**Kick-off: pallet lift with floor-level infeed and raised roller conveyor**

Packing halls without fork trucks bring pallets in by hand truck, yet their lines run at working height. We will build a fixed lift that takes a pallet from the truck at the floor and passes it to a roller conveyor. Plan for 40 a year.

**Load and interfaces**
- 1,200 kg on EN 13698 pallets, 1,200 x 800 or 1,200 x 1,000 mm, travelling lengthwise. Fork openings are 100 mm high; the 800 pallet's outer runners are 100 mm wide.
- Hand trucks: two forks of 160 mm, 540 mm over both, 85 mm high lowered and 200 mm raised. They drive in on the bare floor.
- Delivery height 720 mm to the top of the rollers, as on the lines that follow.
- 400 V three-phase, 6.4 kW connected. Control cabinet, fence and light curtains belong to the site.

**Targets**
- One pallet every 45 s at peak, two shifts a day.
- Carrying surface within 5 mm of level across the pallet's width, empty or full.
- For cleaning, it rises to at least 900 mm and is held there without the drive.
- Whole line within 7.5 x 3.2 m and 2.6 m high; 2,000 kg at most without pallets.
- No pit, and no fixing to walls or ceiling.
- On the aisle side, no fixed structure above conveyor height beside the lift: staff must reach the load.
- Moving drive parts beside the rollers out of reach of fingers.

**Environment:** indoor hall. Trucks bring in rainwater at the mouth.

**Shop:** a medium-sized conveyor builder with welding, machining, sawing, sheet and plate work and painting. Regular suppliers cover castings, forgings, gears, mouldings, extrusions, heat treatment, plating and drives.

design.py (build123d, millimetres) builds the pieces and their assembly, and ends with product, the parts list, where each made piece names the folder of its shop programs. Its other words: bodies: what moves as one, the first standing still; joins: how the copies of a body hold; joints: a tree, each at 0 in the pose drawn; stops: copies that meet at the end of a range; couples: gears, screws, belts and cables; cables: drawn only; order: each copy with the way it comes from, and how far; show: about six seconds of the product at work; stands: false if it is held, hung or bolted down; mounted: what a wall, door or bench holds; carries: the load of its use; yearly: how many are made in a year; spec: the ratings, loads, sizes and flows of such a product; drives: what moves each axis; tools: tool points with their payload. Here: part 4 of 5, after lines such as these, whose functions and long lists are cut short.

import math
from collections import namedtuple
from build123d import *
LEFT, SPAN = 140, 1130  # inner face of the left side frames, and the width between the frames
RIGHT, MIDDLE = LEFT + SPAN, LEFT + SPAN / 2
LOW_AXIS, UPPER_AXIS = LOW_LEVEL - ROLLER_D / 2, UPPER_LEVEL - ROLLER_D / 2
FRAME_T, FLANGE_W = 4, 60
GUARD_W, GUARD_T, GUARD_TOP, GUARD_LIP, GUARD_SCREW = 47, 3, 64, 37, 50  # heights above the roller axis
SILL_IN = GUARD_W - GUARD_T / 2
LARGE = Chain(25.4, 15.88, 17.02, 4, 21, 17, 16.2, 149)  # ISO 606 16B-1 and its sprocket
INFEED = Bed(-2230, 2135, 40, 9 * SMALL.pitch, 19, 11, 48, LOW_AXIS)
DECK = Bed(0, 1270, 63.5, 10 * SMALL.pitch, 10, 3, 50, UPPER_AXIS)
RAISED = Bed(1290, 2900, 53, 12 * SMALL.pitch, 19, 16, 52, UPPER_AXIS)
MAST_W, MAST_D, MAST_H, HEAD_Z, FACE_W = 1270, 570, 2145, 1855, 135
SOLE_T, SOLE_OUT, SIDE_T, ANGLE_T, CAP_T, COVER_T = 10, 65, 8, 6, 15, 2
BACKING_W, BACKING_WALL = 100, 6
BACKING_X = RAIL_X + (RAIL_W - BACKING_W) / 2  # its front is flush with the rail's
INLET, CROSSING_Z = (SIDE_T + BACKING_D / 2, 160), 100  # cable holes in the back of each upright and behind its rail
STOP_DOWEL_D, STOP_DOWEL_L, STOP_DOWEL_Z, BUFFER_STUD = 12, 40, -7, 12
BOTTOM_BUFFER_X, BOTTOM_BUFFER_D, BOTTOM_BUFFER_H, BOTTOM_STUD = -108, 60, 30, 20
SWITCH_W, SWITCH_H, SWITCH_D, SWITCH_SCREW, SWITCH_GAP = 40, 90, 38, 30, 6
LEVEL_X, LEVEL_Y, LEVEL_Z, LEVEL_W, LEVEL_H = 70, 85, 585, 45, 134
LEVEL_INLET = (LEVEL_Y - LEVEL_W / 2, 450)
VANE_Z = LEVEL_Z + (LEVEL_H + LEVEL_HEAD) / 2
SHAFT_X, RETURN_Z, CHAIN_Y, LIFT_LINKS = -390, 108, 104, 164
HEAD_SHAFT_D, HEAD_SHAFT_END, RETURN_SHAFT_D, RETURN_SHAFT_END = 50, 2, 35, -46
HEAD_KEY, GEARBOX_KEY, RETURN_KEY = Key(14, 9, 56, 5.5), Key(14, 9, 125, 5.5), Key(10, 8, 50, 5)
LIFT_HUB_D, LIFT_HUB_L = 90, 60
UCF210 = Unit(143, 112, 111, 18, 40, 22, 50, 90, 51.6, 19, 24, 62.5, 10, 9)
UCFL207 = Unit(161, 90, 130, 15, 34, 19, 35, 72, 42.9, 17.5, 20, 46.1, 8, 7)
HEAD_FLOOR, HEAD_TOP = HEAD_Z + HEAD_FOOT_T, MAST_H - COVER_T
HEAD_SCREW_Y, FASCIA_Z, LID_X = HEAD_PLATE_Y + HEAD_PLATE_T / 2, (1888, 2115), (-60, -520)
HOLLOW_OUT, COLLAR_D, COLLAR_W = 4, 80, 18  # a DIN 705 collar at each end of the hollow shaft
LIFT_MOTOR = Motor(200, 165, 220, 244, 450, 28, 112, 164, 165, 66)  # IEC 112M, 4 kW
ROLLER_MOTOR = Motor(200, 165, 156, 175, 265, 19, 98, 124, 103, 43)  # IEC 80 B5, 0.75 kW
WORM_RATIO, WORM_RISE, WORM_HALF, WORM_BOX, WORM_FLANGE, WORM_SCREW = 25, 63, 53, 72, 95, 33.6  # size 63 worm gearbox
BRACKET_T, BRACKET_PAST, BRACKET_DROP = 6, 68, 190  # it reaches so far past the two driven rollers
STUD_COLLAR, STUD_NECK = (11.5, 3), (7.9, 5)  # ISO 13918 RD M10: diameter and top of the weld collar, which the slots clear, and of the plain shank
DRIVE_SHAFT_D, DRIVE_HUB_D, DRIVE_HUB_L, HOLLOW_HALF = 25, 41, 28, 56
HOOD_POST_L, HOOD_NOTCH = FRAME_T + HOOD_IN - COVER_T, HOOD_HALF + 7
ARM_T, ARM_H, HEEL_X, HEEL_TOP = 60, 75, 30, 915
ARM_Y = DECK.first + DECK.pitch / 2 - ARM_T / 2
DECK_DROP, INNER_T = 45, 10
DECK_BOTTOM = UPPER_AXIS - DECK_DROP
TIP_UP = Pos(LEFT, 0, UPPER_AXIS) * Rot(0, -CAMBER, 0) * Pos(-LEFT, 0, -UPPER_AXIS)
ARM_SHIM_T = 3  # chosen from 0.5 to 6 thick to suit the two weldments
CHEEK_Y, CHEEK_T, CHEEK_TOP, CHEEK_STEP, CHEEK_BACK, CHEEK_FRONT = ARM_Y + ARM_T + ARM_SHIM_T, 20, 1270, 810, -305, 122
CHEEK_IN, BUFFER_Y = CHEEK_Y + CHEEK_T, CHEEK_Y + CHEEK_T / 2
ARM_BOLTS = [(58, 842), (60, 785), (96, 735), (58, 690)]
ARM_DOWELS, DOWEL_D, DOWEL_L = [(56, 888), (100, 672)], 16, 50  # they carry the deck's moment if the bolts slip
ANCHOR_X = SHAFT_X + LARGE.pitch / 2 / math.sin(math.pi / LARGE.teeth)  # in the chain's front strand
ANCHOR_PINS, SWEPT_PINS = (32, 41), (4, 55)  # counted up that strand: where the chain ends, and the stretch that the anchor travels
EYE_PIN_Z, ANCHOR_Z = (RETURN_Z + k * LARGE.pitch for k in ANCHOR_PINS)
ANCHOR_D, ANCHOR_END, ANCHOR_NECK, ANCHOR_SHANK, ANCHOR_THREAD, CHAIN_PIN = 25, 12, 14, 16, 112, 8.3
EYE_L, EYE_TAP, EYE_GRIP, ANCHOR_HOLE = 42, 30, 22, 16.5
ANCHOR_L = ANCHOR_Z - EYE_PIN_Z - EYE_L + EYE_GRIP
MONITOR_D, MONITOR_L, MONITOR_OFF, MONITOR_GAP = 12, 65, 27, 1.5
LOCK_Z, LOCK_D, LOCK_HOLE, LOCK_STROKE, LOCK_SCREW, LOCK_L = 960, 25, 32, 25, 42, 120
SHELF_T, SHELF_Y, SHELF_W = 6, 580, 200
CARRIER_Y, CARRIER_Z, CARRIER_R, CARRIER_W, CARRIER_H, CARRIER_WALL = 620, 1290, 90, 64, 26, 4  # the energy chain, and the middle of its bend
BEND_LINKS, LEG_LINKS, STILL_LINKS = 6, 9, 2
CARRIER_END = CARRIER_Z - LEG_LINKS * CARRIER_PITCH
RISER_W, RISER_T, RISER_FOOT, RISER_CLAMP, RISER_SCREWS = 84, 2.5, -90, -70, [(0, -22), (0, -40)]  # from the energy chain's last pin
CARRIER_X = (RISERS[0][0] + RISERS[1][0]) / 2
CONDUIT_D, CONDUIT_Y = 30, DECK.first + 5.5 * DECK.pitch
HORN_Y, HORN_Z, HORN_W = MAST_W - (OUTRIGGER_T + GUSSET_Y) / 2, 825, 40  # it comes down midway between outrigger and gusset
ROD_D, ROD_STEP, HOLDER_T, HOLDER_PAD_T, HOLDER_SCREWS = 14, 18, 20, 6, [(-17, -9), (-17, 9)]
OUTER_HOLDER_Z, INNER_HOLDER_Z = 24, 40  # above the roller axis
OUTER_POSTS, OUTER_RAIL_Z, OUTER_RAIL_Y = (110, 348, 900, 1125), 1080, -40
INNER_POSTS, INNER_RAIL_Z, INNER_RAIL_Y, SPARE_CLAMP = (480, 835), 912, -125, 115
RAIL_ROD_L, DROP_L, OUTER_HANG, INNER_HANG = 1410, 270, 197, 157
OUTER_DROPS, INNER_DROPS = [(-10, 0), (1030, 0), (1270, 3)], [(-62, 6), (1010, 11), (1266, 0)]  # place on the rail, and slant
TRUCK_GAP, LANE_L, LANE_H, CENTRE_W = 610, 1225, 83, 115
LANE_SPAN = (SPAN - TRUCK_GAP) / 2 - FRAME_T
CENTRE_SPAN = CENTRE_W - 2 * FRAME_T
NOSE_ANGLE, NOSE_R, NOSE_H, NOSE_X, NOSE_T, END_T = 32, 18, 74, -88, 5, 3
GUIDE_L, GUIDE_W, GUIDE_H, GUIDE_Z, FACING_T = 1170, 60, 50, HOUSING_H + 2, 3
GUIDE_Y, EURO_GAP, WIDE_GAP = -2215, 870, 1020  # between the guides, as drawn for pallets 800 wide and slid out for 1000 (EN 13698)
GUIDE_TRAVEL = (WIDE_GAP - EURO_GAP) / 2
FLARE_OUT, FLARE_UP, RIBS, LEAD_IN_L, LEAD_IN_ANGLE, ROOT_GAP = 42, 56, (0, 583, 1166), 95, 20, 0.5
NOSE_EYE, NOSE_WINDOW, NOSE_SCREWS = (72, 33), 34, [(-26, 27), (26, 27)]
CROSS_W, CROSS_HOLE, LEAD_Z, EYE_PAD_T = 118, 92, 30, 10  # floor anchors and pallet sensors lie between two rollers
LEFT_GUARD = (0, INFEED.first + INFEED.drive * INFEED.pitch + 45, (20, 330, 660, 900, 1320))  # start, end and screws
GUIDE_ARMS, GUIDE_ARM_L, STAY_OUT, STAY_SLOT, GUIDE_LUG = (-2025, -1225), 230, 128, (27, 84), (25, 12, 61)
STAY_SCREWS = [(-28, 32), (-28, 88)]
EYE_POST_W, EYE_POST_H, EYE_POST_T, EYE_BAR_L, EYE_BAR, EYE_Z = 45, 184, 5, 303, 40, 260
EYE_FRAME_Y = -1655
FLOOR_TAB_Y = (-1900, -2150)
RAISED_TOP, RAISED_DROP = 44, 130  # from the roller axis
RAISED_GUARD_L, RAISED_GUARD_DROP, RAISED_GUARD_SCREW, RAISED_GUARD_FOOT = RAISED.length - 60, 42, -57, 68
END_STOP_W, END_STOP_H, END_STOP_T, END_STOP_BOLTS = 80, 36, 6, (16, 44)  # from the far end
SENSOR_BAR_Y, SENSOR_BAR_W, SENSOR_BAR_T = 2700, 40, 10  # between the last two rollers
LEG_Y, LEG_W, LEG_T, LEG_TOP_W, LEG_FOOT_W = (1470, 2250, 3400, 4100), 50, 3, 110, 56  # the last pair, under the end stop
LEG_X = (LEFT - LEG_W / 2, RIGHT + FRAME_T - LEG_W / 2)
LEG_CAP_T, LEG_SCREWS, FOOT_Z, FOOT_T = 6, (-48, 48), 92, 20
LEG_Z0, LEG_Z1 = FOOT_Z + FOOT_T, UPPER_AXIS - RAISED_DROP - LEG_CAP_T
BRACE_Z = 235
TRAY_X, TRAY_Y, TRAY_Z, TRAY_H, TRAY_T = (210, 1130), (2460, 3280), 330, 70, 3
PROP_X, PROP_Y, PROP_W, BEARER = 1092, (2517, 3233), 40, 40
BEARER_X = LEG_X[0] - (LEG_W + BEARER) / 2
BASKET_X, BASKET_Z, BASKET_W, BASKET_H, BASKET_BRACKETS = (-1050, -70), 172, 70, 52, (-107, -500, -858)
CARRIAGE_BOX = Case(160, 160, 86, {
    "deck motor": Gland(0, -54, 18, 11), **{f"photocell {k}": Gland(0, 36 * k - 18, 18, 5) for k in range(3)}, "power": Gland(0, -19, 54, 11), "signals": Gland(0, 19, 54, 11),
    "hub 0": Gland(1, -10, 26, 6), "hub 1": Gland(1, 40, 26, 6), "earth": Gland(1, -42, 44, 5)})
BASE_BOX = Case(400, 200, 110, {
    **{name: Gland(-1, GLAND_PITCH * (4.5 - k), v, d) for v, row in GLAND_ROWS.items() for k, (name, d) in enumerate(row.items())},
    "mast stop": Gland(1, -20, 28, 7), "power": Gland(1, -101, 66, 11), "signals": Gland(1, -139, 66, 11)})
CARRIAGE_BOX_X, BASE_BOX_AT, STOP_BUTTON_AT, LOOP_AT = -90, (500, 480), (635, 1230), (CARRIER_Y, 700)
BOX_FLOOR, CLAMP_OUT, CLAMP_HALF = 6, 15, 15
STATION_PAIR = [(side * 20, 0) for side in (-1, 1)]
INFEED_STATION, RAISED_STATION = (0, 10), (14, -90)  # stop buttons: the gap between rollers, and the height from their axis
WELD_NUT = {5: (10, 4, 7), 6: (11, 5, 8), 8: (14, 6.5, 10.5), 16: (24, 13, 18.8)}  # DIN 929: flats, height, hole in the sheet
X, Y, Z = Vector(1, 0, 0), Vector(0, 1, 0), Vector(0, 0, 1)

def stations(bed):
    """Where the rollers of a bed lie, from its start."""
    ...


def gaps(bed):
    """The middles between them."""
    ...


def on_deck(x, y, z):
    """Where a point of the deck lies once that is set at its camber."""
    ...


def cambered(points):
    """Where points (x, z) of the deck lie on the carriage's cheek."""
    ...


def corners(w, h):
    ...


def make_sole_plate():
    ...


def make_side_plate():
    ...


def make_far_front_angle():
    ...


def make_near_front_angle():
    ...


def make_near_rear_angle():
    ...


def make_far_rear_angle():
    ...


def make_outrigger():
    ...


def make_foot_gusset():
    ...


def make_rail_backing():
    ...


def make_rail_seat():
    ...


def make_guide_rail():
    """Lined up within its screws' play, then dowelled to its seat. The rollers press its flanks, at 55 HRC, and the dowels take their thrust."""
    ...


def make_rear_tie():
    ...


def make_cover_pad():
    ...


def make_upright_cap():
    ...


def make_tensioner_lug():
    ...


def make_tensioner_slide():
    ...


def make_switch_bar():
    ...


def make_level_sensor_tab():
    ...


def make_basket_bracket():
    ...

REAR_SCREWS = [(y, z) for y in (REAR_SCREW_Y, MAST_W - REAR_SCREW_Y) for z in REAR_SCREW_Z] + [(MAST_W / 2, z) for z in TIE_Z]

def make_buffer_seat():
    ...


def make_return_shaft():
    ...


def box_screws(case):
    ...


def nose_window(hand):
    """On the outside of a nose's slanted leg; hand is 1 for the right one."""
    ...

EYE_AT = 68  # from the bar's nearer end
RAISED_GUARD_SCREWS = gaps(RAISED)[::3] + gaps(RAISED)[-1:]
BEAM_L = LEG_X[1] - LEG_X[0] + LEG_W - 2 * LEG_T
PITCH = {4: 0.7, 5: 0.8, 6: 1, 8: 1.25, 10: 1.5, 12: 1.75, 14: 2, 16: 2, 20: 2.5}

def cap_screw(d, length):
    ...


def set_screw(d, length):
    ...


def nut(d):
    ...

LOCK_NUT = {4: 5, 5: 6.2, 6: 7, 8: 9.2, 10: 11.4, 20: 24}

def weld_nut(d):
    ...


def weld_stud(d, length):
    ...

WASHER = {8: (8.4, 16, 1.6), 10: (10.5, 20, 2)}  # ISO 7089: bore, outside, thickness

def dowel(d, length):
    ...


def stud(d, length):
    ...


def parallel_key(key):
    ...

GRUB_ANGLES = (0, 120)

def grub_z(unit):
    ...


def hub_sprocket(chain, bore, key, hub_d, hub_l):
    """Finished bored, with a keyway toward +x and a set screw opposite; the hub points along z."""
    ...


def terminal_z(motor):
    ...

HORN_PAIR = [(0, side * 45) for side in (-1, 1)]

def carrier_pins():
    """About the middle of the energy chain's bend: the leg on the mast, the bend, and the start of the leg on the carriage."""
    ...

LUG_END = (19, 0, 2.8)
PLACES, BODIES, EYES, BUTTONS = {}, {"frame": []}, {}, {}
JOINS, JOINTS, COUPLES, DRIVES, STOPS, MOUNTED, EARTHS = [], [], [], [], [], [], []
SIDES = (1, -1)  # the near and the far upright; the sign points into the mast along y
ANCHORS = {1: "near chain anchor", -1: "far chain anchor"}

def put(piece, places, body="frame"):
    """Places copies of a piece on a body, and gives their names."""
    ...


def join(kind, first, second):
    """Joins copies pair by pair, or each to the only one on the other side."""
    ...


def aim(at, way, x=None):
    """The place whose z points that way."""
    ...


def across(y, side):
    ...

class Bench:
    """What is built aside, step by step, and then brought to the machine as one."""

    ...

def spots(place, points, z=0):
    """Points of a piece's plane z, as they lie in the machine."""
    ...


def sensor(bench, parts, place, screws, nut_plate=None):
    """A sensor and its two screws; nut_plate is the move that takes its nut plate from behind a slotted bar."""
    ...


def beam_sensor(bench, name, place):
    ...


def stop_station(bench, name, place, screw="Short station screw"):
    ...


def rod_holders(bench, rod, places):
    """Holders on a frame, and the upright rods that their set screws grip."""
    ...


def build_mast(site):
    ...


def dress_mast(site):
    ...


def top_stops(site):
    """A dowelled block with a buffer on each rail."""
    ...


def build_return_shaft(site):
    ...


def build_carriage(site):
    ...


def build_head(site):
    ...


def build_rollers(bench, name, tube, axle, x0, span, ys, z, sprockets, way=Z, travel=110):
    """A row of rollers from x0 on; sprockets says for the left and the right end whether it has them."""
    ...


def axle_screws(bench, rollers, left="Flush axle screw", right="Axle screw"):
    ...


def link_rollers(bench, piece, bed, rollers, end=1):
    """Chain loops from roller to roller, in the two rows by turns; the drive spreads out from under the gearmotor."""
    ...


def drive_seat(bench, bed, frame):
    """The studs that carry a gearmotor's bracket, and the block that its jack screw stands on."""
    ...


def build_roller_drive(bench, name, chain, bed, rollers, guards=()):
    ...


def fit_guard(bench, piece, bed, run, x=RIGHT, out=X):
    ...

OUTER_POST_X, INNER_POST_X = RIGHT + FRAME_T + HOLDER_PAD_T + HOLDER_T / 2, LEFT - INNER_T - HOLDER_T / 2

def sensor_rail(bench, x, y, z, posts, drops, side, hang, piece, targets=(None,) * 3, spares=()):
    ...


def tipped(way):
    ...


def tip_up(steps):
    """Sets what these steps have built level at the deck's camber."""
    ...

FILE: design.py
def build_deck(site):
    deck, first_joint = Bench("deck", "carriage"), len(JOINTS)
    outer = deck.fit("Deck outer frame", Pos(RIGHT, 0, UPPER_AXIS))
    deck.weld("Holder pad", [Pos(RIGHT + FRAME_T, y, UPPER_AXIS + OUTER_HOLDER_Z) * Rot(180, 0, 0) for y in OUTER_POSTS], X, 20, outer)
    deck.weld("Deck sill", Pos(RIGHT - SILL_IN, 0, UPPER_AXIS), Z, 110, outer)
    drive_seat(deck, DECK, outer)
    tongues = deck.weld("Arm tongue", [Pos(RIGHT, across(ARM_Y + ARM_T / 2, side), UPPER_AXIS) for side in SIDES], -X, 80, outer)
    arms = deck.weld("Cantilever arm", [Pos(0, y, UPPER_AXIS) for y in (ARM_Y, MAST_W - ARM_Y - ARM_T)], -X, 80, tongues)
    inner = deck.weld("Deck inner frame", Pos(LEFT, 0, UPPER_AXIS), Z, 280, arms)
    deck.weld("Level vane", Pos(0, 0, VANE_Z), -X, 110, inner)
    conduit = deck.weld("Deck conduit", aim((LEFT - INNER_T - 5, CONDUIT_Y, UPPER_AXIS), X), X, SPAN + 30, inner, outer)
    deck.weld("Deck end cap", [Pos(RIGHT, y, DECK_BOTTOM) for y in (-END_T, DECK.length)], X, 70, outer)
    for x, out in ((LEFT - INNER_T - 5, -X), (RIGHT + FRAME_T + 5, X)):
        join("press", deck.fit("Conduit bush", aim((x, CONDUIT_Y, UPPER_AXIS), out), out, 20), conduit)
    rollers = build_rollers(deck, "deck", "Roller tube", "Roller axle", LEFT, SPAN, stations(DECK), UPPER_AXIS, (False, True))
    axle_screws(deck, rollers)
    link_rollers(deck, "Deck chain loop", DECK, rollers)
    build_roller_drive(deck, "deck", "Deck drive chain", DECK, rollers, ("Deck entry guard", "Deck exit guard"))
    sensor(deck, ["Warning horn"], aim((LEFT - INNER_T, HORN_Y, HORN_Z), -X, -Y), HORN_PAIR)
    rod_holders(deck, "Outer post", [Pos(OUTER_POST_X, y, UPPER_AXIS + OUTER_HOLDER_Z) * Rot(180, 0, 0) for y in OUTER_POSTS])
    rod_holders(deck, "Inner post", [Pos(INNER_POST_X, y, UPPER_AXIS + INNER_HOLDER_Z) * Rot(0, 0, 180) for y in INNER_POSTS])
    sensor_rail(deck, INNER_POST_X, INNER_RAIL_Y, INNER_RAIL_Z, INNER_POSTS, INNER_DROPS, -1, INNER_HANG, "Reflector", spares=[SPARE_CLAMP])
    sensor_rail(deck, OUTER_POST_X, OUTER_RAIL_Y, OUTER_RAIL_Z, OUTER_POSTS, OUTER_DROPS, 1, OUTER_HANG, "Photocell", PLACES["Reflector"])
    tip_up(deck.steps)
    for joint in JOINTS[first_joint:]:
        joint.update(at=list(on_deck(*joint["at"])), axis=tipped(joint["axis"]))
    site.bring(deck, X, 120)
    site.fit("Arm shim", [TIP_UP * Pos(0, y, 0) for y in (CHEEK_Y - ARM_SHIM_T, MAST_W - CHEEK_Y)], Z, 280, "carriage")
    for side in SIDES:
        site.screw("Arm bolt", [(x, across(CHEEK_IN, side), z) for x, z in cambered(ARM_BOLTS)], side * Y, 65, "carriage")
        join("press", site.screw("Arm dowel", [(x, across(CHEEK_IN - DOWEL_L, side), z) for x, z in cambered(ARM_DOWELS)], side * Y, 65, "carriage"), [arms[side < 0]])


def side_guide(bench, hand):
    """A tube with flared facing, its two arms slide on stays. hand is 1 for the right one."""
    name, out = "right guide" if hand > 0 else "left guide", hand * X
    guide, x, wall = Bench(name, name), MIDDLE + hand * (EURO_GAP / 2 + FACING_T), MIDDLE + hand * (SPAN / 2 + FRAME_T)
    place, back = Pos(x, GUIDE_Y + GUIDE_L * (hand < 0), GUIDE_Z) * Rot(0, 0, 90 - 90 * hand), x + hand * GUIDE_W
    beam = guide.fit("Guide tube", aim(((x + back) / 2, GUIDE_Y, GUIDE_Z + GUIDE_H / 2), Y))
    facing = guide.weld("Guide facing", place, -out, 60, beam)
    guide.weld("Guide rib", [place * Pos(0, v, GUIDE_H) for v in RIBS], out, 60, beam, facing)
    mouth = Pos(x, GUIDE_Y - ROOT_GAP, GUIDE_Z) * Rot(0, 0, 90 - hand * (90 - LEAD_IN_ANGLE))
    guide.weld("Right lead-in plate" if hand > 0 else "Lead-in plate", mouth, -Y, 40, facing)
    arms = guide.weld("Guide arm", [aim((back, y + 22, GUIDE_Z + 12.5), out) for y in GUIDE_ARMS], out, 20, beam)
    clamps = [Vector(wall + hand * STAY_SLOT[0], y, STAY_SLOT[1]) for y in GUIDE_ARMS]
    lugs = guide.weld("Guide lug", [Pos(p.X, p.Y + FRAME_T, 0) for p in clamps], -Z, 20, arms)
    posts = guide.weld("Eye post", [Pos(back - EYE_POST_W * (hand < 0), EYE_FRAME_Y + v, GUIDE_Z) for v in (0, EYE_POST_T + EYE_BAR_L)], out, 20, beam)
    bar = aim((back + hand * EYE_POST_W / 2, EYE_FRAME_Y + EYE_POST_T + EYE_BAR_L * (hand > 0), EYE_Z), -hand * Y, -out)
    guide.weld("Eye bar", bar, Z, 90, posts)
    beam_sensor(guide, f"load {int(hand > 0)}", aim((bar * Pos(10, 0, EYE_BAR_L - EYE_AT)).position, -out, -hand * Y))

    stays = bench.fit("Guide stay" if hand > 0 else "Left guide stay", [Pos(wall, y, 0) for y in GUIDE_ARMS], out, 20)
    bench.screw("Lock nut M8", [seat + out * FRAME_T for seat in stay_studs(hand)], out, 20)
    bench.bring(guide, Z, 70)
    bench.screw("Washer M8", clamps, -Y, 20, name)
    screws = bench.screw("Gearbox screw", [p - Y * WASHER[8][2] for p in clamps], -Y, 20, name)
    JOINTS.append({"name": name, "type": "slide", "on": "frame", "moves": name, "at": list(clamps[0]), "axis": list(out), "range": [0, GUIDE_TRAVEL], "holds_by": [lugs[0], stays[0]]})
    STOPS.extend({"joint": name, "at": end, "between": [screws[0], stays[0]]} for end in (0, GUIDE_TRAVEL))


def stay_studs(hand):
    return [Vector(MIDDLE + hand * (SPAN / 2 + FRAME_T), y + v, z) for y in GUIDE_ARMS for v, z in STAY_SCREWS]


def build_infeed(site):
    bench, start, end = Bench("infeed"), INFEED.start, INFEED.start + INFEED.length
    stop = bench.fit("Cross angle", Pos(LEFT + FLANGE_W, start + LANE_L, 0))
    right = bench.weld("Right lane", Pos(RIGHT, start, 0), X, 220, stop)
    left = bench.weld("Left lane", Pos(LEFT, start, 0), -X, 220, stop)
    centre = bench.weld("Centre lane", Pos(MIDDLE, start, 0), Z, 130, stop)
    tie = bench.weld("Cross angle", Pos(RIGHT - FLANGE_W, end, 0) * Rot(0, 0, 180), Z, 130, left, right)
    MOUNTED.extend(stop + tie)
    eyes = [aim((MIDDLE, start + gaps(INFEED)[k], FRAME_T), Z, turn) for k, turn in ((INFEED.drive - 2, -X), (-1, X))]  # a pallet is set down; a pallet is at the lift
    bench.weld("Eye pad", eyes, Z, 130, centre + tie)
    bench.weld("Right sill", Pos(RIGHT - SILL_IN, start, LOW_AXIS), Z, 130, right)
    bench.weld("Left sill", Pos(LEFT + SILL_IN, start, LOW_AXIS), Z, 130, left)
    bench.weld("Left guard cap", Pos(LEFT, start + LEFT_GUARD[1], 0), Z, 130, left)
    caps = bench.weld("Lane end cap", [Pos(RIGHT, start - END_T, 0), Pos(LEFT, start, 0) * Rot(0, 0, 180)], -Y, 20, right + left)
    bench.weld("Lane end cap", Pos(RIGHT, end, 0), Y, 20, right)
    bench.weld("Right nose", Pos(RIGHT, start, LANE_H - NOSE_H), -Y, 40, right, caps[:1])
    bench.weld("Left nose", Pos(LEFT, start, LANE_H - NOSE_H), -Y, 40, left, caps[1:])
    MOUNTED.extend(bench.weld("Floor tab", Pos(RIGHT + FRAME_T, FLOOR_TAB_Y[1], 0), X, 20, right))
    MOUNTED.extend(bench.weld("Floor tab", Pos(LEFT - FRAME_T, FLOOR_TAB_Y[0], 0) * Rot(0, 0, 180), -X, 20, left))
    drive_seat(bench, INFEED, right)
    for hand, lane in ((-1, left), (1, right)):
        bench.tack("Weld stud", stay_studs(hand), hand * X, lane)
    bench.earth(left, (LEFT - FRAME_T, end - 160, 30), -X, Y)
    bench.fit("Backing grommet", aim((MIDDLE, start + LANE_L + FRAME_T, LEAD_Z), -Y), Y, 15)
    bench.fit("Backing grommet", aim((LEFT - FRAME_T, start + gaps(INFEED)[-2], LEAD_Z), X), -X, 15)
    for k, eye in enumerate(eyes):
        beam_sensor(bench, f"pallet {k}", eye * Pos(0, 0, EYE_PAD_T))
    ys, k = [start + y for y in stations(INFEED)], INFEED.drive
    lefts = build_rollers(bench, "left lane", "Lane roller tube", "Lane axle", LEFT, LANE_SPAN, ys[:k], LOW_AXIS, (True, False))
    rights = build_rollers(bench, "right lane", "Lane roller tube", "Lane axle", RIGHT - LANE_SPAN, LANE_SPAN, ys[:k], LOW_AXIS, (False, True))
    idlers = build_rollers(bench, "centre lane", "Centre roller tube", "Centre axle", MIDDLE - CENTRE_SPAN / 2, CENTRE_SPAN, ys[:k], LOW_AXIS, (False, False))
    longs = build_rollers(bench, "cross", "Cross roller tube", "Roller axle", LEFT, SPAN, ys[k : k + 1], LOW_AXIS, (True, True))
    longs += build_rollers(bench, "infeed", "Roller tube", "Roller axle", LEFT, SPAN, ys[k + 1 :], LOW_AXIS, (False, True))
    axle_screws(bench, lefts + idlers, right="Flush axle screw")
    axle_screws(bench, rights + longs)
    link_rollers(bench, "Infeed chain loop", INFEED, rights + longs)
    link_rollers(bench, "Infeed chain loop", INFEED, lefts + longs[:1], 0)
    build_roller_drive(bench, "infeed", "Infeed drive chain", INFEED, rights + longs, ("Infeed entry guard", "Infeed exit guard"))
    fit_guard(bench, "Left lane guard", INFEED, LEFT_GUARD, LEFT, -X)
    for hand in (-1, 1):
        side_guide(bench, hand)
    stop_station(bench, "infeed stop", aim((LEFT - FRAME_T, start + gaps(INFEED)[INFEED_STATION[0]], LOW_AXIS + INFEED_STATION[1]), -X, -Z))
    eye = Pos(LEFT, start, LANE_H - NOSE_H) * nose_window(-1).location  # it sees the truck's wheels, and holds the rollers until they are out
    bench.fit("Truck sensor", eye * Pos(0, 0, -NOSE_T), -Plane(eye).z_dir, NOSE_T, via=[Z * 75, X * 150])
    bench.screw("Sheet screw", spots(eye, NOSE_SCREWS), Plane(eye).z_dir, 20)
    site.bring(bench, -Y, 60)


def leg_pair(y):
    bench, feet, start = Bench(f"legs at {y}"), [Pos(x, y, 0) for x in LEG_X], (sum(LEG_X) - BEAM_L) / 2
    legs = put("Leg", [aim((x - side * LEG_W / 2, y, LEG_Z0), side * X, side * Y) for x, side in zip(LEG_X, SIDES)])
    bench.step(legs[:1])
    beam = bench.weld("Leg beam", aim((start, y, LEG_Z1 - 34), X, -Y), X, 60, legs)
    bench.weld("Leg brace", aim((start, y, BRACE_Z), X, -Y), X, 60, legs)
    bench.step(legs[1:], X, 60)
    bench.weld("Leg cap", [foot * Pos(0, 0, LEG_Z1) for foot in feet], Z, 20, legs)
    bench.weld("Foot plate", [foot * Pos(0, 0, FOOT_Z) for foot in feet], -Z, 20, legs)
    if y == LEG_Y[0]:
        pad = Pos(MIDDLE, y - 40, LEG_Z1 - 24)
        bench.weld("Leg eye pad", pad, -Y, 20, beam)
        beam_sensor(bench, "pallet 2", pad * Pos(0, 0, EYE_PAD_T))
    return bench, legs


def build_raised(site):
    bench, stand, tray = Bench("raised conveyor"), Bench("stand"), Bench("drip tray")
    (first, _), (second, legs_2), (third, legs_3), (last, _) = [leg_pair(y) for y in LEG_Y]
    stand.bring(second)
    stand.weld("Tray bearer", Pos(BEARER_X, LEG_Y[1] - BEARER, TRAY_Z + TRAY_H), -X, 20, legs_2[:1], legs_3[:1])
    stand.bring(third, X, 20)
    pan = tray.fit("Drip tray", Pos(TRAY_X[0], TRAY_Y[0], TRAY_Z))
    props = tray.weld("Tray prop", [Pos(PROP_X, y, LEG_Z0) for y in PROP_Y], -Z, 20, pan)
    tray.weld("Prop tie", aim((PROP_X, PROP_Y[0] + PROP_W / 2, BRACE_Z), Y), -Z, 170, props)
    tray.weld("Foot plate", [Pos(PROP_X, y, FOOT_Z) for y in PROP_Y], -Z, 20, props)
    bench.bring(stand)
    bench.bring(tray, Z, 20)
    bench.screw("Box screw", [(BEARER_X, y, TRAY_Z + TRAY_H + TRAY_T) for y in PROP_Y], Z, 20)
    bench.screw("Lock nut M6", [(BEARER_X, y, TRAY_Z + TRAY_H - FRAME_T) for y in PROP_Y], -Z, 15)
    aside = Bench("idle frame")
    aside.earth(aside.fit("Raised idle frame", Pos(LEFT - FRAME_T, RAISED.start, UPPER_AXIS)), (LEFT - FRAME_T, RAISED.start + 130, UPPER_AXIS - 60), -X, -Y)
    bench.bring(aside, Z, 20)
    aside, side_frame = Bench("drive frame"), Pos(RIGHT, RAISED.start, UPPER_AXIS)
    frame = aside.fit("Raised drive frame", side_frame)
    aside.weld("Raised sill", side_frame * Pos(-GUARD_W, 0, 0), -X, 20, frame)
    drive_seat(aside, RAISED, frame)
    bench.bring(aside, Z, 20)
    bench.bring(first, -Z, 20)
    bench.bring(last, -Z, 20)
    for x, side in zip(LEG_X, SIDES):
        bench.screw("Bracket screw", [(x, y + v, LEG_Z1) for y in LEG_Y for v in LEG_SCREWS], -Z, 80, via=[side * X * 100])
        bench.screw("Lock nut M8", [(x, y + v, LEG_Z1 + LEG_CAP_T + FRAME_T) for y in LEG_Y for v in LEG_SCREWS], Z, 15)
    feet = [(x, y) for x in LEG_X for y in LEG_Y] + [(PROP_X, y) for y in PROP_Y]
    bench.screw("Nut M16", [(x, y, FOOT_Z) for x, y in feet], -Z, 20)
    bench.fit("Levelling foot", [Pos(x, y, 0) for x, y in feet], -Z, 70)
    rollers = build_rollers(bench, "raised", "Roller tube", "Roller axle", LEFT, SPAN, [RAISED.start + y for y in stations(RAISED)], UPPER_AXIS, (False, True), Y, RAISED.length)
    axle_screws(bench, rollers)
    link_rollers(bench, "Raised chain loop", RAISED, rollers)
    build_roller_drive(bench, "raised", "Raised drive chain", RAISED, rollers)
    aside, seats = Bench("raised guard"), spots(side_frame, [(0, y) for y in RAISED_GUARD_SCREWS], RAISED_GUARD_SCREW)
    guard = aside.fit("Raised guard", side_frame)
    aside.weld("Raised guard cap", [side_frame * Pos(0, y, 0) for y in (0, RAISED_GUARD_L - END_T)], Z, 70, guard)
    aside.tack("Weld nut M6", [seat - X * GUARD_T for seat in seats], -X, guard)
    bench.bring(aside, -Z, 46, [-X * 100, -Z * 24, Y * RAISED.length])
    bench.screw("Sheet screw", [seat + X * FRAME_T for seat in seats], X, 15)
    aside, bar = Bench("sensor bar"), Pos(0, RAISED.start + SENSOR_BAR_Y, UPPER_AXIS - RAISED_DROP)
    aside.fit("Sensor bar", bar)
    beam_sensor(aside, "pallet 3", bar * Pos(MIDDLE, 0, 0))
    bench.bring(aside, -Z, 40)
    bench.screw("Gearbox screw", spots(bar, [(x, 0) for x in LEG_X], FRAME_T), Z, 30)
    stop, bolts = Pos(0, RAISED.start + RAISED.length, UPPER_AXIS + RAISED_TOP), [(x, -v) for x in LEG_X for v in END_STOP_BOLTS]
    bench.fit("End stop", stop, Z, 20)
    bench.screw("Bracket screw", spots(stop, bolts, END_STOP_T), Z, 40)
    bench.screw("Lock nut M8", spots(stop, bolts, -FRAME_T), -Z, 15)
    stop_station(bench, "raised stop", aim((RIGHT + FRAME_T, RAISED.start + gaps(RAISED)[RAISED_STATION[0]], UPPER_AXIS + RAISED_STATION[1]), X, -Z))
    site.bring(bench, Y, 150)


def close_covers(site):
    back, cover = -MAST_D - COVER_T, Bench("rear cover")
    box, button = aim((back, *BASE_BOX_AT), -X, -Y), aim((back, *STOP_BUTTON_AT), -X, -Y)
    cover.fit("Rear cover", Pos(-MAST_D, 0, 0))
    cover.fit("Loop grommet", aim((back, *LOOP_AT), X), -X, 10)
    cover.step(put("Base box", box) + put("Base terminals", box) + put("Cabinet socket", [box, box * Rot(0, 0, 180)]), -X, 20)
    cover.screw("Box screw", spots(box, box_screws(BASE_BOX), BOX_FLOOR), -X, 120)
    cover.screw("Lock nut M6", spots(box, box_screws(BASE_BOX), -COVER_T), X, 15)
    cover.fit("Base box lid", box, -X, 20)
    stop_station(cover, "mast stop", button, "Station screw")
    cover.screw("Lock nut M4", spots(button, STATION_PAIR, -COVER_T), X, 15)
    # The energy chain's bend follows the carriage at half its speed; here it stands still
    site.wind(put("Energy chain", Pos(CARRIER_X, CARRIER_Y, CARRIER_Z)))
    site.bring(cover, -X, 20)
    site.screw("Sheet screw", [(back, y, z) for y, z in REAR_SCREWS], -X, 20)
    for lug, body in EARTHS:
        site.fit("Earth lug", lug, Plane(lug).z_dir, 20, body)
        site.fit("Lock nut M8", lug * Pos(0, 0, 1), Plane(lug).z_dir, 20, body)
    site.fit("Head hood", Pos(0, 0, HEAD_Z), -Y, 130)
    site.fit("Head hood", Pos(-MAST_D, MAST_W, HEAD_Z) * Rot(0, 0, 180), Y, 130)
    for x, out in ((COVER_T, X), (back - COVER_T, -X)):
        site.fit("Head fascia", Pos(x, 0, HEAD_Z), out, 10)
        site.screw("Cover screw", [(x + COVER_T * (out.X > 0), across(HEAD_SCREW_Y, side), z) for side in SIDES for z in FASCIA_Z], out, 20)
    site.fit("Head lid", Pos(0, 0, HEAD_TOP), Z, 280)
    site.screw("Cover screw", [(x, across(HEAD_SCREW_Y, side), MAST_H) for side in SIDES for x in LID_X], Z, 20)


SITE = Bench("site")
build_mast(SITE)
build_return_shaft(SITE)
dress_mast(SITE)
build_carriage(SITE)
top_stops(SITE)
build_head(SITE)
build_deck(SITE)
build_infeed(SITE)
build_raised(SITE)
close_covers(SITE)


# ================================================================ cables
CABLES = []
BLACK_PVC, GREY_PVC, WHITE_PVC, EARTH_PVC = "black rubber", "#8f9294 plastic", "#dcdcd8 plastic", "#8fae35 plastic"


def cable(d, finish, fixed=(), riding=(), on="carriage"):
    """A cable along corner points, first on the frame and then on a body that moves, bent to 3.2 diameters."""
    route = [("frame", Vector(p)) for p in fixed] + [(on, Vector(p)) for p in riding]
    ways = [(b - a).normalized() for (_, a), (_, b) in zip(route, route[1:])]
    through = [(*route[0], ways[0])]
    for (body, corner), before, after in zip(route[1:], ways, ways[1:]):
        lead = 3.2 * d * max(math.tan(math.radians(before.get_angle(after) / 2)), 0.4)
        through += [(body, corner - before * lead, before), (body, corner + after * lead, after)]
    through.append((*route[-1], ways[-1]))
    CABLES.append({"d": d, "finish": finish, "through": [[body, list(p), list(way)] for body, p, way in through]})


def point_of(piece, copy, *point):
    return (PLACES[piece][copy] * Pos(*point)).position


def motor_gland(piece, copy, motor, side):
    return point_of(piece, copy, -motor.box / 2 - 14, motor.box_top - 26, terminal_z(motor) + side * 20)


def plug(piece, copy, h, depth):
    return point_of(piece, copy, 0, -h / 2 - 22, depth / 2)


def eye_plug(name):
    return (EYES[name] * Pos(0, -42, 8)).position


def button_terminal(name):
    return (BUTTONS[name] * Pos(0, -20, 14)).position


def from_base(name, z):
    """From a terminal of the base box through its gland to that height."""
    gland = BASE_BOX.glands[name]
    terminal = point_of("Base box", 0, gland.u, 22 * gland.wall - 24, gland.v)
    return [terminal, (terminal.X, terminal.Y, z)]


def into_upright(gland, side, v, w):
    y, z = across(INLET[0] + v, side), INLET[1] + w
    return from_base(gland, z) + [(-MAST_D - 90, y, z), (-MAST_D + 25, y, z)]


def up_duct(side, x, u, w):
    """Up the duct and through the head plate."""
    y, z = across(30, side), HEAD_FLOOR + 185 + w
    return [(x, y, INLET[1] + 5), (x, y, HEAD_FLOOR + 30), (u - 505, y, z)], Vector(u - 505, 0, z)


def behind_rail(gland, side, v, w):
    y = across(INLET[0] + v, side)
    return into_upright(gland, side, v + 8, w) + [(SHAFT_X + 50, y, INLET[1] + w), (BACKING_X - BACKING_W / 2 - 30, y, CROSSING_Z + w)], Vector(0, y, CROSSING_Z + w)


def along_basket(start, v, z):
    """Over the side plate's tail, along the wire basket and down to the floor in front of the infeed."""
    x, y, bed, floor = BASKET_X[0] + 48 + 0.4 * v, v - BASKET_W / 2 - 8, BASKET_Z + 13, v / 2 - 80
    return start + [(x, 160, 110 + v), (x, 60, bed), (x, y, bed), (BASKET_X[1] + 45, y, bed), (-15, floor - 10, z)], floor


def wire_mast():
    for name, x, u, side in (("lift motor", -472, 14, 1), ("lift brake", -490, -8, -1)):
        (duct, hole), end = up_duct(1, x, u, -side * 8), motor_gland("Lift motor housing", 0, LIFT_MOTOR, side)
        behind = end.X - 60
        cable(BASE_BOX.glands[name].d, BLACK_PVC, into_upright(name, 1, -9, -side * 8) + duct + [hole + Y * 160, (behind, 330, hole.Z), (behind, end.Y, hole.Z), (behind, end.Y, end.Z), end])
    (duct, hole), end = up_duct(-1, -485, 0, 0), point_of("Lift encoder", 0, 0, -0.09 * LIFT_MOTOR.d, 1.5 - LIFT_MOTOR.length)
    cable(6, GREY_PVC, into_upright("encoder", -1, -10, 0) + duct + [hole + Y * (end.Y + 35), end + Y * 35, end])
    (run, front), end = behind_rail("level", 1, 0, 0), plug("Level sensor", 0, LEVEL_H, LEVEL_W)
    cable(5, WHITE_PVC, run + [front - X * 60, (-60, *LEVEL_INLET), (end.X, *LEVEL_INLET), end])
    for k, (v, w) in enumerate(corners(6, 6)):
        (run, front), end, x = behind_rail(f"limit {k}", -1, v, -w), plug("Limit sensor", k, SWITCH_H, SWITCH_D), 7 * k - 59
        rise = [front + X * x, (x, end.Y, end.Z - 30), end - Z * 30] if k > 1 else [front + X * end.X, end - Z * 20]
        cable(5, GREY_PVC, run + rise + [end])
    end = button_terminal("mast stop")
    cable(7, GREY_PVC, from_base("mast stop", 780) + [(end.X, end.Y, 900), end])


def wire_infeed():
    (run, y), end = along_basket(from_base("infeed motor", 130), 14, 7), motor_gland("Roller motor housing", 1, ROLLER_MOTOR, -1)
    cable(11, GREY_PVC, run + [(90, y, 7), (RIGHT + 40, y, 7), (RIGHT + 40, -220, 11), (RIGHT + 40, end.Y + 160, 11), (end.X + 38, end.Y, 70), end + X * 38, end])
    (run, y), end, x = along_basket(from_base("infeed stop", 136), 24, 7), button_terminal("infeed stop"), LEFT - 100
    cable(7, GREY_PVC, run + [(x, -160, 4), (x, end.Y + 55, 4), (end.X - 50, end.Y + 55, 22), end + Y * 55, end])
    for k, (hand, guide) in enumerate(((-1, "left guide"), (1, "right guide"))):
        (run, y), end, x = along_basket(from_base(f"load {k}", 118 - 6 * k), 4 - 8 * k, 7), eye_plug(f"load {k}"), MIDDLE + hand * (SPAN / 2 + 26)
        floor = [(90, y, 7), (x, y, 7)] if hand > 0 else [(x, -160, 7)]
        cable(5, GREY_PVC, run + floor + [(x, end.Y + hand * 140, z) for z in (4, 150)], [(end.X + hand * 8, end.Y, 150), end - Z * 22, end], guide)
    lane, nose, beside = INFEED.start + LANE_L, point_of("Truck sensor", 0, 0, 0, -36), LEFT + (GUARD_W + FLANGE_W) / 2
    under_rollers = {
        "truck": (-3, -2, [(beside, -400, 9), (beside, INFEED.start + 200, 9), (nose.X - 20, INFEED.start + 5, 14), point_of("Truck sensor", 0, 0, 0, -64), nose]),
        "pallet 0": (0, 3, [(MIDDLE, lane + 130, 20), (MIDDLE, lane + 45, 20), (MIDDLE, lane + 16, LEAD_Z - 2), (MIDDLE, lane - 12, LEAD_Z - 2), eye_plug("pallet 0") + Y * 25, eye_plug("pallet 0")]),
        "pallet 1": (3, -2, [eye_plug("pallet 1")])}
    for k, (name, (v, w, inner)) in enumerate(under_rollers.items()):
        (run, _), x, y, z = along_basket(from_base(name, 104 - 6 * k), -10 - 6 * k, 7), 10 + 6 * k, INFEED.start + gaps(INFEED)[-2] + v, LEAD_Z + w
        cable(5, GREY_PVC, run + [(x, -160, 7), (x, y, z), (LEFT + 20, y, z), (Vector(inner[0]).X, y, 22), *inner])


def to_raised(start, k):
    """Over the far foot, up the mast's far side and into the idle frame's channel; k counts the cables side by side."""
    x, y, z = -1015 - 10 * k, MAST_W + 78 + 10 * k, UPPER_AXIS - RAISED_DROP + 22 + 10 * k
    floor = [(x, MAST_W - 200, 215), (x, y, 215), (x, y, 6), (-136 - 10 * k, y, 6)]
    return start + floor + [(-136 - 10 * k, MAST_W + 8, 120), (-136 - 10 * k, MAST_W + 8, z), (-20, MAST_W + 8, z)], z


def wire_raised():
    motor, button, beam, low = motor_gland("Roller motor housing", 2, ROLLER_MOTOR, 1), button_terminal("raised stop"), LEG_Y[2] + 85, LEG_Z1 - 34
    near, far = eye_plug("pallet 2"), eye_plug("pallet 3")
    crossings = {  # where each leaves the channel to cross under the frames, and how it ends
        "pallet 2": (near.Y - 20, [(MIDDLE - 80, near.Y - 20, near.Z), near - Y * 20, near]),
        "raised stop": (beam + 11, [(RIGHT + 45, beam + 11, low), (button.X, beam - 50, low), (button.X, beam - 50, button.Z), button]),
        "raised motor": (beam, [(RIGHT + 30, beam, low), (RIGHT + 30, motor.Y - 150, low), (motor.X + 38, motor.Y, UPPER_AXIS), motor + X * 38, motor]),
        "pallet 3": (far.Y - 20, [(MIDDLE - 80, far.Y - 20, far.Z), far - Y * 20, far])}
    for k, (name, (y, tail)) in enumerate(crossings.items(), 1):
        run, z = to_raised(from_base(name, 215), k)
        channel = [(LEG_X[0], MAST_W + 160, z), (LEG_X[0], y - 240, z), (30, y - 140, z)] if y > LEG_Y[0] else []
        cable(BASE_BOX.glands[name].d, BLACK_PVC, run + channel + [(30, y, low), *tail])


def from_box(name, z):
    """From a terminal of the carriage box down through a gland in its floor."""
    gland = CARRIAGE_BOX.glands[name]
    floor = point_of("Carriage box", 0, gland.u, gland.v, 16 + gland.v / 4)
    return [point_of("Carriage box", 0, 0.8 * gland.u, -2, 46), floor, (floor.X, floor.Y, z)]


def behind_box(name, reach):
    """From a terminal of the carriage box out through a gland in its back."""
    gland = CARRIAGE_BOX.glands[name]
    return [point_of("Carriage box", 0, gland.u, v, gland.v) for v in (-2, reach)]


def through_conduit(name, k, v, w, x):
    y, z = CONDUIT_Y + v, UPPER_AXIS + w
    return from_box(name, 1080) + [(-20, y + 30 * k - 120, 930), (70, y + 12 * k - 18, 790), on_deck(70, y, z), on_deck(x, y, z)]


def draw_travelling_runs():
    """The runs of lift chain and energy chain that lengthen and shorten as the carriage moves are drawn as plain strands"""
    for side in SIDES:
        for pin, z in zip(SWEPT_PINS, (EYE_PIN_Z, ANCHOR_Z)):
            cable(LARGE.height, "blackened steel", [(ANCHOR_X, across(CHAIN_Y, side), RETURN_Z + pin * LARGE.pitch)], [(ANCHOR_X, across(CHAIN_Y, side), z)], ANCHORS[side])
        last = Vector(CARRIER_X, CARRIER_Y + side * (CARRIER_W / 2 - CARRIER_WALL), CARRIER_Z) + carrier_pins()[-1]
        cable(2 * CARRIER_WALL, "black plastic", [last - Z * CARRIER_H / 2], [(last.X, last.Y, CARRIER_END + CARRIER_H / 2)])


def wire_carriage():
    for name, finish, side in (("power", BLACK_PVC, -1), ("signals", GREY_PVC, 1)):
        pins, turn = [Vector(CARRIER_X, CARRIER_Y + side * CLAMP_HALF, CARRIER_Z) + pin for pin in carrier_pins()], CARRIER_END + RISER_FOOT - 35
        up, down = pins[0], pins[-1]
        cable(11, finish, from_base(name, LOOP_AT[1]) + [(up.X, up.Y, LOOP_AT[1]), *pins[LEG_LINKS:]], [(down.X, down.Y, CARRIER_END), (down.X, down.Y, turn), *from_box(name, turn)[::-1]])
    end, out = motor_gland("Roller motor housing", 0, ROLLER_MOTOR, -1), Vector(tipped(X))
    cable(11, WHITE_PVC, riding=through_conduit("deck motor", 0, -5, 0, RIGHT + 50) + [(end.X + 38, end.Y, UPPER_AXIS), end + out * 38, end])
    for k, (v, w) in enumerate(((4, 5.5), (7, 0), (4, -5.5))):
        x, post, beside = RIGHT + 34 + 5 * k, OUTER_POSTS[2] - 20, OUTER_POST_X + ROD_STEP + (19, 19, 40)[k]
        end, above = (point_of("Photocell", k, -12, 0, h) for h in (56, 120))
        rods = [(x, post, UPPER_AXIS + w), (x - 8, post, OUTER_RAIL_Z - 70), (beside, post, OUTER_RAIL_Z), (beside, OUTER_DROPS[k][0] + (70, -80, -80)[k], OUTER_RAIL_Z)]
        cable(5, WHITE_PVC, riding=through_conduit(f"photocell {k}", k + 1, v, w, x) + [*(on_deck(*p) for p in rods), above, end])
    for k, side in enumerate(SIDES):
        trunk, port, lock = plug("Sensor hub", k, 50, 28), point_of("Sensor hub", k, 12 * side, -12, 36), point_of("Lock solenoid", k, 0, 0, LOCK_L)
        (terminal, back), y = behind_box(f"hub {k}", 125), SHELF_Y - side * (SHELF_W / 2 + 25)
        cable(6, GREY_PVC, riding=[terminal, back, (back.X, y, back.Z), (CARRIAGE_BOX_X, y, 930), (trunk.X, trunk.Y, 930), trunk])
        cable(5, GREY_PVC, riding=[port, port + X * 25, port + (25, side * 70, 0), (lock.X, port.Y + side * 70, lock.Z), lock])
        port, end, y = point_of("Sensor hub", k, -12 * side, -12, 36), point_of("Chain monitor", k, 0, 0, MONITOR_L), across(CHEEK_IN + 25, side)
        cable(5, GREY_PVC, riding=[port, port + X * 25, (port.X + 25, y, port.Z), (end.X, y, port.Z), (end.X, y, end.Z + 25), end + Z * 25, end])
    port, end = point_of("Sensor hub", 1, 12, 12, 36), plug("Warning horn", 0, 125, 72)
    cable(5, GREY_PVC, riding=[port, (45, port.Y, port.Z), (45, end.Y, port.Z), (45, end.Y, end.Z - 25), end - Z * 25, end])


def wire_earths():
    """From the terminals to mast and carriage, and from the mast to both conveyors."""
    near, far, supply, carriage, infeed, raised = ([(lug * Pos(LUG_END) * Pos(u, 0, w)).position for u, w in ((0, 0), (16, 0), (70, 25))] for lug, _ in EARTHS)
    cable(5, EARTH_PVC, from_base("earth", supply[0].Z) + supply[::-1])
    run, y = along_basket(near + [(-MAST_D - 120, 180, 240)], -27, 7)
    cable(5, EARTH_PVC, run + [(90, y - 8, 7)] + infeed[::-1])
    cable(5, EARTH_PVC, to_raised(far, 0)[0] + raised[::-1])
    cable(5, EARTH_PVC, riding=behind_box("earth", 150) + carriage[::-1])


wire_mast()
wire_infeed()
wire_raised()
wire_carriage()
wire_earths()
draw_travelling_runs()

# ================================================================ the list of pieces
S235, S355, DC01, C45, CRMO, INOX, ALU, BRONZE = "mild steel S235", "structural steel S355", "steel DC01", "steel C45", "alloy steel 42CrMo4", "stainless steel 304", "aluminium 6061-T6", "phosphor bronze"
BLUE, GREY, GREEN, BLACK, PALE, ZINC, BRIGHT = "#1b2f85 paint", "#6c6d64 paint", "#5d7c7c paint", "#17191a paint", "#e2e2df paint", "zinc steel", "bright steel"
MADE = [
    (S235, BLUE, "Sole plate, Side plate, Near front angle, Far front angle, Near rear angle, Far rear angle, Foot gusset, Rail backing, Rail seat, Buffer seat, Rear tie, Cover pad, "
                 "Upright cap, Tensioner lug, Switch bar, Level sensor tab, Cable riser, Head foot, Head plate, Head beam, Torque bracket, Crossbar, Top crossbar, Anchor block, "
                 "Buffer striker, Switch flag, Bottom flag, Deck outer frame, Holder pad, Level vane, Deck end cap, Deck conduit, Deck sill, Deck entry guard, Deck exit guard"),
    (S355, BLUE, "Outrigger, Carriage cheek, Cantilever arm, Arm tongue, Deck inner frame"),
    (DC01, BLUE, "Rear cover, Head hood, Head fascia, Head lid, Head floor"),
    (CRMO, BRIGHT, "Head shaft, Roller pin, Chain anchor, Anchor eye"),  # bought quenched and tempered
    (C45, BRIGHT, "Guide rail, Return shaft, Drive shaft, Roller axle, Lane axle, Centre axle"),
    (S355, ZINC, "Right nose, Left nose"),
    (S235, ZINC, "Tensioner slide, Nut plate, Basket bracket, Stop block, Pin spacer, Pin disc, Pad shim, Arm shim, Anchor washer, Box shelf, Hub hanger, Roller tube, Cross roller tube, "
                 "Lane roller tube, Centre roller tube, Roller hub, Axle spacer, Infeed drive bracket, Deck drive bracket, Raised drive bracket, Jack block, Jack lug, Right lane, Left lane, "
                 "Centre lane, Cross angle, Lane end cap, Floor tab, Infeed entry guard, Infeed exit guard, Left lane guard, Left guard cap, Left sill, Right sill, Guide tube, Guide facing, "
                 "Lead-in plate, Right lead-in plate, Guide rib, Guide arm, Guide lug, Guide stay, Left guide stay, Eye post, Eye bar, Eye pad"),
    (DC01, PALE, "Chain hood"),
    (S235, GREY, "Raised idle frame, Raised drive frame, Raised sill, Raised guard, Raised guard cap, Sensor bar"),
    (S355, GREY, "End stop"),
    (S235, GREEN, "Leg, Leg cap, Foot plate, Leg beam, Leg brace, Leg eye pad, Tray bearer"),
    (S235, BLACK, "Cable duct, Drip tray, Tray prop, Prop tie"),
    (INOX, "stainless steel", "Outer post, Inner post, Sensor rail, Drop rod, Switch rod, Rating plate"),  # the rods are cold-drawn
    (ALU, "aluminium", "Rod holder, Cross clamp"),
    (BRONZE, "bronze", "Thrust pad"),
]
STANDARD = {  # class 8.8 or better; screws that have no lock nut go in with medium threadlocker
    "Axle screw": "ISO4017 M10x20", "Flush axle screw": "ISO7380 M10x20", "Arm bolt": "ISO4017 M20x60", "Torque bolt": "ISO4017 M20x100", "Bearing bolt": "ISO4017 M14x40",
    "Head bolt": "ISO4017 M12x25", "Gearbox screw": "ISO4017 M8x16", "Bracket screw": "ISO4017 M8x20", "Pin screw": "ISO4762 M16x40", "Jack screw": "ISO4017 M12x70",
    "Drive jack screw": "ISO4017 M8x50", "Rail screw": "ISO4762 M12x40", "Stop screw": "ISO4762 M10x70", "Pad screw": "ISO4762 M6x30", "Holder screw": "ISO4762 M5x25",
    "Sensor screw": "ISO4762 M5x16", "Swivel screw": "ISO4762 M5x50", "Station screw": "ISO4762 M4x12", "Short station screw": "ISO4762 M4x8", "Duct screw": "ISO7380 M8x20",
    "Cover screw": "ISO7380 M8x16", "Sheet screw": "ISO7380 M6x12", "Box screw": "ISO7380 M6x16", "Set screw": "ISO4026 M6x10", "Collar screw": "ISO4026 M10x16",
    "Head bearing grub screw": "ISO4026 M10x10", "Return bearing grub screw": "ISO4026 M8x8", "Rear levelling stud": "ROD M16x140", "Front levelling stud": "ROD M16x50",
    "Arm dowel": "ISO2338 16x50", "Rail dowel": "ISO2338 16x50", "Stop dowel": "ISO2338 12x40",
    **{f"Nut M{d}": f"ISO4032 M{d}" for d in (8, 12, 16)}, **{f"Washer M{d}": f"ISO7089 M{d}" for d in WASHER},
    "Bearing inner ring": "BEARING 6003", "Bearing outer ring": "BEARING 6003", **{f"Lock nut M{d}": f"ISO10511 M{d}" for d in LOCK_NUT},
}
STEEL, IRON, CAST, PLASTIC, COPPER = ("steel", "steel"), ("cast iron", PALE), ("aluminium", PALE), ("PA6", "light grey plastic"), ("electrical steel and copper", "copper")
DARK, WHITE, RUBBER, PLATED, OLIVE = ("PA6", "black plastic"), ("PA6", "white plastic"), ("rubber NBR", "black rubber"), ("steel", ZINC), ("cast iron", "#55603f paint")

UNITS = {  # as sold: its parts, each with material and finish, and grams
    "parallel-shaft helical gearbox 51:1, hollow shaft 50, with rubber torque bush, motor 112M 4 kW 400 V 8.5 A, thermal protector, brake 60 N m and encoder": [
        ("Lift gearbox", IRON, 30000), ("Lift output wheel", STEEL, 14000), ("Lift layshaft", STEEL, 4100), ("Lift motor housing", CAST, 10000), ("Lift motor stator", COPPER, 14000),
        ("Lift motor rotor", STEEL, 9000), ("Lift motor brake", PLATED, 5200), ("Lift motor brake disc", STEEL, 580), ("Lift motor cowl", ("steel", PALE), 1500), ("Lift encoder", CAST, 300),
        ("Torque bush", RUBBER, 70), ("Torque sleeve", STEEL, 270)],
    "worm gearbox size 63, 25:1, hollow shaft 25, with motor 80 B5 0.75 kW 400 V 1.9 A, thermal protector and brake 8 N m": [
        ("Worm gearbox", CAST, 4200), ("Worm wheel", ("bronze and steel", "steel"), 2000), ("Roller motor housing", CAST, 3400), ("Roller motor stator", COPPER, 3900),
        ("Roller motor rotor", STEEL, 2400), ("Roller motor brake", PLATED, 1300), ("Roller motor brake disc", STEEL, 150), ("Roller motor cowl", ("steel", PALE), 400)],
    "flanged bearing unit UCF210, shaft 50": [("Head bearing housing", OLIVE, 2100), ("Head bearing ring", STEEL, 351)],
    "oval flanged bearing unit UCFL207, shaft 35": [("Return bearing housing", OLIVE, 1034), ("Return bearing ring", STEEL, 216)],
    "track roller bearing NUTR4090": [("Track roller inner ring", STEEL, 230), ("Track roller tyre", ("hardened bearing steel 100Cr6", "steel"), 900)],
    "solenoid locking bolt 25 of 42CrMo4, stroke 25, 24 V 30 W, spring-extended, with position switch": [("Lock solenoid", PLATED, 2000), ("Lock bolt", STEEL, 640)],
    "roller chain 16B-1, 155 pitches with two connecting links": [("Lift chain", ("steel", "blackened steel"), 10630)],
    "shaft collar DIN705 A 50": [("Shaft collar", PLATED, 420)],
    "roller chain 08B-1, 32 pitches": [("Infeed chain loop", STEEL, 285)],
    "roller chain 08B-1, 34 pitches": [("Deck chain loop", STEEL, 300)],
    "roller chain 08B-1, 38 pitches": [("Raised chain loop", STEEL, 340)],
    "roller chain 08B-1, 48 pitches": [("Infeed drive chain", STEEL, 425)],
    "roller chain 08B-1, 50 pitches": [("Deck drive chain", STEEL, 445)],
    "roller chain 08B-1, 52 pitches": [("Raised drive chain", STEEL, 460)],
    "sprocket 16B-1, 17 teeth, hardened, bore 50, keyway 14": [("Head sprocket", STEEL, 2900)],
    "sprocket 16B-1, 17 teeth, hardened, bore 35, keyway 10": [("Return sprocket", STEEL, 3400)],
    "sprocket 08B-1, 14 teeth, hardened, bore 25, keyway 8": [("Drive sprocket", STEEL, 230)],
    "weld-on double sprocket 08B-1, 14 teeth, for a 60 conveyor roller": [("Sprocket head", (S355, ZINC), 520)],
    "parallel key DIN6885 A 14 x 9 x 56": [("Head key", STEEL, 52)],
    "parallel key DIN6885 A 14 x 9 x 125": [("Gearbox key", STEEL, 120)],
    "parallel key DIN6885 A 10 x 8 x 50": [("Return key", STEEL, 30)],
    "parallel key DIN6885 A 8 x 7 x 25": [("Sprocket key", STEEL, 10)],
    "parallel key DIN6885 A 8 x 7 x 50": [("Worm wheel key", STEEL, 21)],
    "external circlip DIN471 25 x 1.2": [("Circlip", ("spring steel", "blackened steel"), 2)],
    "weld stud ISO13918 PT M8 x 16": [("Weld stud", (S235, ZINC), 5)],
    "weld stud ISO13918 RD M10 x 25": [("Bracket stud", (S235, ZINC), 15)],
    **{f"hexagon weld nut DIN929 M{d}": [(f"Weld nut M{d}", (S235, ZINC), grams)] for d, grams in ((5, 2), (6, 3), (8, 6), (16, 29))},
    "crimp ring lug M8 for 6 mm2, tinned": [("Earth lug", ("copper", "tin"), 2)],
    "strain-relief clamp for two cables of 11, with steel sleeve": [("Cable clamp", DARK, 45)],
    "energy chain 64 x 26, bend radius 90, 24 links, with two end brackets": [("Energy chain", DARK, 620), ("Energy chain end", DARK, 20)],
    "hardened washer DIN6340 6.4 x 17 x 3": [("Basket washer", PLATED, 5)],
    "male-female hexagon standoff M6 x 45 + 6, steel": [("Hood standoff", PLATED, 30)],
    "levelling foot M16 x 100, steel base 80 with anchor hole, 800 kg": [("Levelling foot", PLATED, 480)],
    "polyurethane buffer 40 x 20, 90 Shore A, with stud M8": [("End buffer", ("polyurethane rubber", "black rubber"), 55)],
    "polyurethane buffer 60 x 30, 90 Shore A, with stud M10": [("Bottom buffer", ("polyurethane rubber", "black rubber"), 150)],
    "rubber grommet 50 for a 6 wall": [("Inlet grommet", RUBBER, 7)],
    "rubber grommet 18 for a 6 wall": [("Lead grommet", RUBBER, 2)],
    "rubber grommet 18 for a 4 wall": [("Backing grommet", RUBBER, 2)],
    "ribbed rubber cable bush for a tube 30 x 2": [("Conduit bush", RUBBER, 3)],
    "rubber grommet 60 for a 2 wall": [("Loop grommet", RUBBER, 6)],
    "wire-mesh cable tray 70 x 50": [("Wire basket", PLATED, 1100)],
    "fail-safe inductive limit sensor 24 V, range 10, M12 plug": [("Limit sensor", DARK, 210)],
    "fail-safe inductive sensor M12 x 1, 24 V, flush, range 4, M12 plug, with nut": [("Chain monitor", PLATED, 30), ("Monitor nut", PLATED, 4)],
    "inductive level sensor 24 V, range 15, turnable head, M12 plug": [("Level sensor", WHITE, 250), ("Level sensor head", DARK, 80)],
    "diffuse photocell 24 V with a 32 barrel and flange, background suppression to 700, M12 plug": [("Truck sensor", DARK, 110)],
    "warning horn 24 V 3 W, M12 plug": [("Warning horn", DARK, 300)],
    "sensor distributor 24 V, four M12 ports": [("Sensor hub", WHITE, 150)],
    "diffuse photocell 24 V, background suppression to 800, M12 plug": [("Beam sensor", PLASTIC, 55), ("Beam lens", DARK, 2)],
    "retro-reflective photocell 24 V with clip for a 14 rod": [("Photocell", PLASTIC, 60)],
    "reflector 36 x 60 with clip for a 14 rod": [("Reflector", WHITE, 18)],
    "terminal box 160 x 160 x 86 IP65, with glands and terminals": [("Carriage box", ("aluminium", "#aab0a4 paint"), 800), ("Carriage box lid", ("aluminium", "#aab0a4 paint"), 270), ("Carriage terminals", PLASTIC, 160)],
    "terminal box 400 x 200 x 110 IP65, with glands, terminals and two coded 46-pole sockets 500 V 16 A": [("Base box", CAST, 2500), ("Base box lid", CAST, 850), ("Base terminals", PLASTIC, 600), ("Cabinet socket", CAST, 350)],
    "emergency stop button, head 40, in a wall box 68 x 68 with gland, two break contacts 24 V 6 A": [("Stop station base", PLASTIC, 71), ("Stop station lid", ("ABS", "yellow plastic"), 40), ("Stop button", ("PA6", "red plastic"), 28)],
}


def thread(d, start, end, male=False, pitch=None):
    return {"male": male, "d": d, "pitch": pitch or PITCH[d], "from": list(start), "to": list(end)}


THREADS = {
    "Worm gearbox": [thread(8, (-WORM_HALF, v, w), (14 - WORM_HALF, v, w)) for v, w in corners(2 * WORM_SCREW, 2 * WORM_SCREW)],
    "Head sprocket": [thread(6, (-LIFT_HUB_D / 2, 0, LIFT_HUB_L / 2), (-HEAD_SHAFT_D / 2, 0, LIFT_HUB_L / 2))],
    "Return sprocket": [thread(6, (-LIFT_HUB_D / 2, 0, LIFT_HUB_L / 2), (-RETURN_SHAFT_D / 2, 0, LIFT_HUB_L / 2))],
    "Drive sprocket": [thread(6, (-DRIVE_HUB_D / 2, 0, DRIVE_HUB_L / 2), (-DRIVE_SHAFT_D / 2, 0, DRIVE_HUB_L / 2))],
    **{name: [thread(unit.grub, *(Vector(d / 2, 0, grub_z(unit)).rotate(Axis.Z, turn) for d in (unit.rim, unit.bore))) for turn in GRUB_ANGLES]
       for name, unit in (("Head bearing ring", UCF210), ("Return bearing ring", UCFL207))},
    **{f"Weld nut M{d}": [thread(d, (0, 0, -0.8), (0, 0, height))] for d, (_, height, _) in WELD_NUT.items()},
    "Weld stud": [thread(8, (0, 0, 2), (0, 0, 16), True)],
    "Hood standoff": [thread(6, (0, 0, 0), (0, 0, -BRACKET_T), True), thread(6, (0, 0, HOOD_POST_L), (0, 0, HOOD_POST_L - 12))],
    "Levelling foot": [thread(16, (0, 0, 35), (0, 0, 135), True)],
    "End buffer": [thread(8, (0, 0, 0), (0, 0, -BUFFER_STUD), True)],
    "Bottom buffer": [thread(10, (0, 0, 0), (0, 0, -BOTTOM_STUD), True)],
    "Bracket stud": [thread(10, (0, 0, STUD_NECK[1]), (0, 0, 25), True)],
    "Shaft collar": [thread(10, (COLLAR_D / 2, 0, COLLAR_W / 2), (HEAD_SHAFT_D / 2, 0, COLLAR_W / 2))],
    "Chain anchor": [thread(ANCHOR_SHANK, (0, 0, -ANCHOR_L), (0, 0, ANCHOR_THREAD - ANCHOR_L), True)],
    "Anchor eye": [thread(ANCHOR_SHANK, (0, 0, EYE_L), (0, 0, EYE_L - EYE_TAP))],
    "Chain monitor": [thread(MONITOR_D, (0, 0, 0), (0, 0, MONITOR_L - 12), True, 1)],
    "Monitor nut": [thread(MONITOR_D, (0, 0, 0), (0, 0, 4), pitch=1)],
    "Truck sensor": [thread(6, (u, v, 0), (u, v, -10)) for u, v in NOSE_SCREWS],
}
PIECES = {name: {"folder": name.lower().replace(" ", "_").replace("-", "_"), "material": material, "finish": finish} for material, finish, names in MADE for name in names.split(", ")}
PIECES |= {name: {"bought": standard, "finish": "steel" if "BEARING" in standard else ZINC} for name, standard in STANDARD.items()}
PIECES |= {name: {"bought": unit, "material": material, "finish": finish, "grams": grams} for unit, parts in UNITS.items() for name, (material, finish), grams in parts}
for name, threads in THREADS.items():
    PIECES[name]["threads"] = threads
PIECES["Circlip"]["flexible"] = True


def copies(name, piece):
    return [place * piece for place in PLACES[name]]


if __name__ == "__main__":
    assembly = Compound(children=[
        *copies("Sole plate", make_sole_plate()),  # Sole plate
        *copies("Side plate", make_side_plate()),  # Side plate
        *copies("Rail backing", make_rail_backing()),  # Rail backing
        *copies("Rail seat", make_rail_seat()),  # Rail seat
        *copies("Buffer seat", make_buffer_seat()),  # Buffer seat
        *copies("Guide rail", make_guide_rail()),  # Guide rail
        *copies("Rail screw", cap_screw(12, 40)),  # Rail screw
        *copies("Rail dowel", dowel(DOWEL_D, DOWEL_L)),  # Rail dowel
        *copies("Tensioner lug", make_tensioner_lug()),  # Tensioner lug
        *copies("Near front angle", make_near_front_angle()),  # Near front angle
        *copies("Near rear angle", make_near_rear_angle()),  # Near rear angle
        *copies("Upright cap", make_upright_cap()),  # Upright cap
        *copies("Outrigger", make_outrigger()),  # Outrigger
        *copies("Foot gusset", make_foot_gusset()),  # Foot gusset
        *copies("Level sensor tab", make_level_sensor_tab()),  # Level sensor tab
        *copies("Basket bracket", make_basket_bracket()),  # Basket bracket
        *copies("Weld nut M16", weld_nut(16)),  # Weld nut M16
        *copies("Weld stud", weld_stud(8, 16)),  # Weld stud
        *copies("Switch bar", make_switch_bar()),  # Switch bar
        *copies("Far front angle", make_far_front_angle()),  # Far front angle
        *copies("Far rear angle", make_far_rear_angle()),  # Far rear angle
        *copies("Rear tie", make_rear_tie()),  # Rear tie
        *copies("Cover pad", make_cover_pad()),  # Cover pad
        *copies("Rear levelling stud", stud(16, 140)),  # Rear levelling stud
        *copies("Nut M16", nut(16)),  # Nut M16
        *copies("Front levelling stud", stud(16, 50)),  # Front levelling stud
        *copies("Return shaft", make_return_shaft()),  # Return shaft
        *copies("Return key", parallel_key(RETURN_KEY)),  # Return key
        *copies("Tensioner slide", make_tensioner_slide()),  # Tensioner slide
        *copies("Return sprocket", hub_sprocket(LARGE, RETURN_SHAFT_D, RETURN_KEY, LIFT_HUB_D, LIFT_HUB_L)),  # Return sprocket
        *copies("Set screw", set_screw(6, 10)),  # Set screw
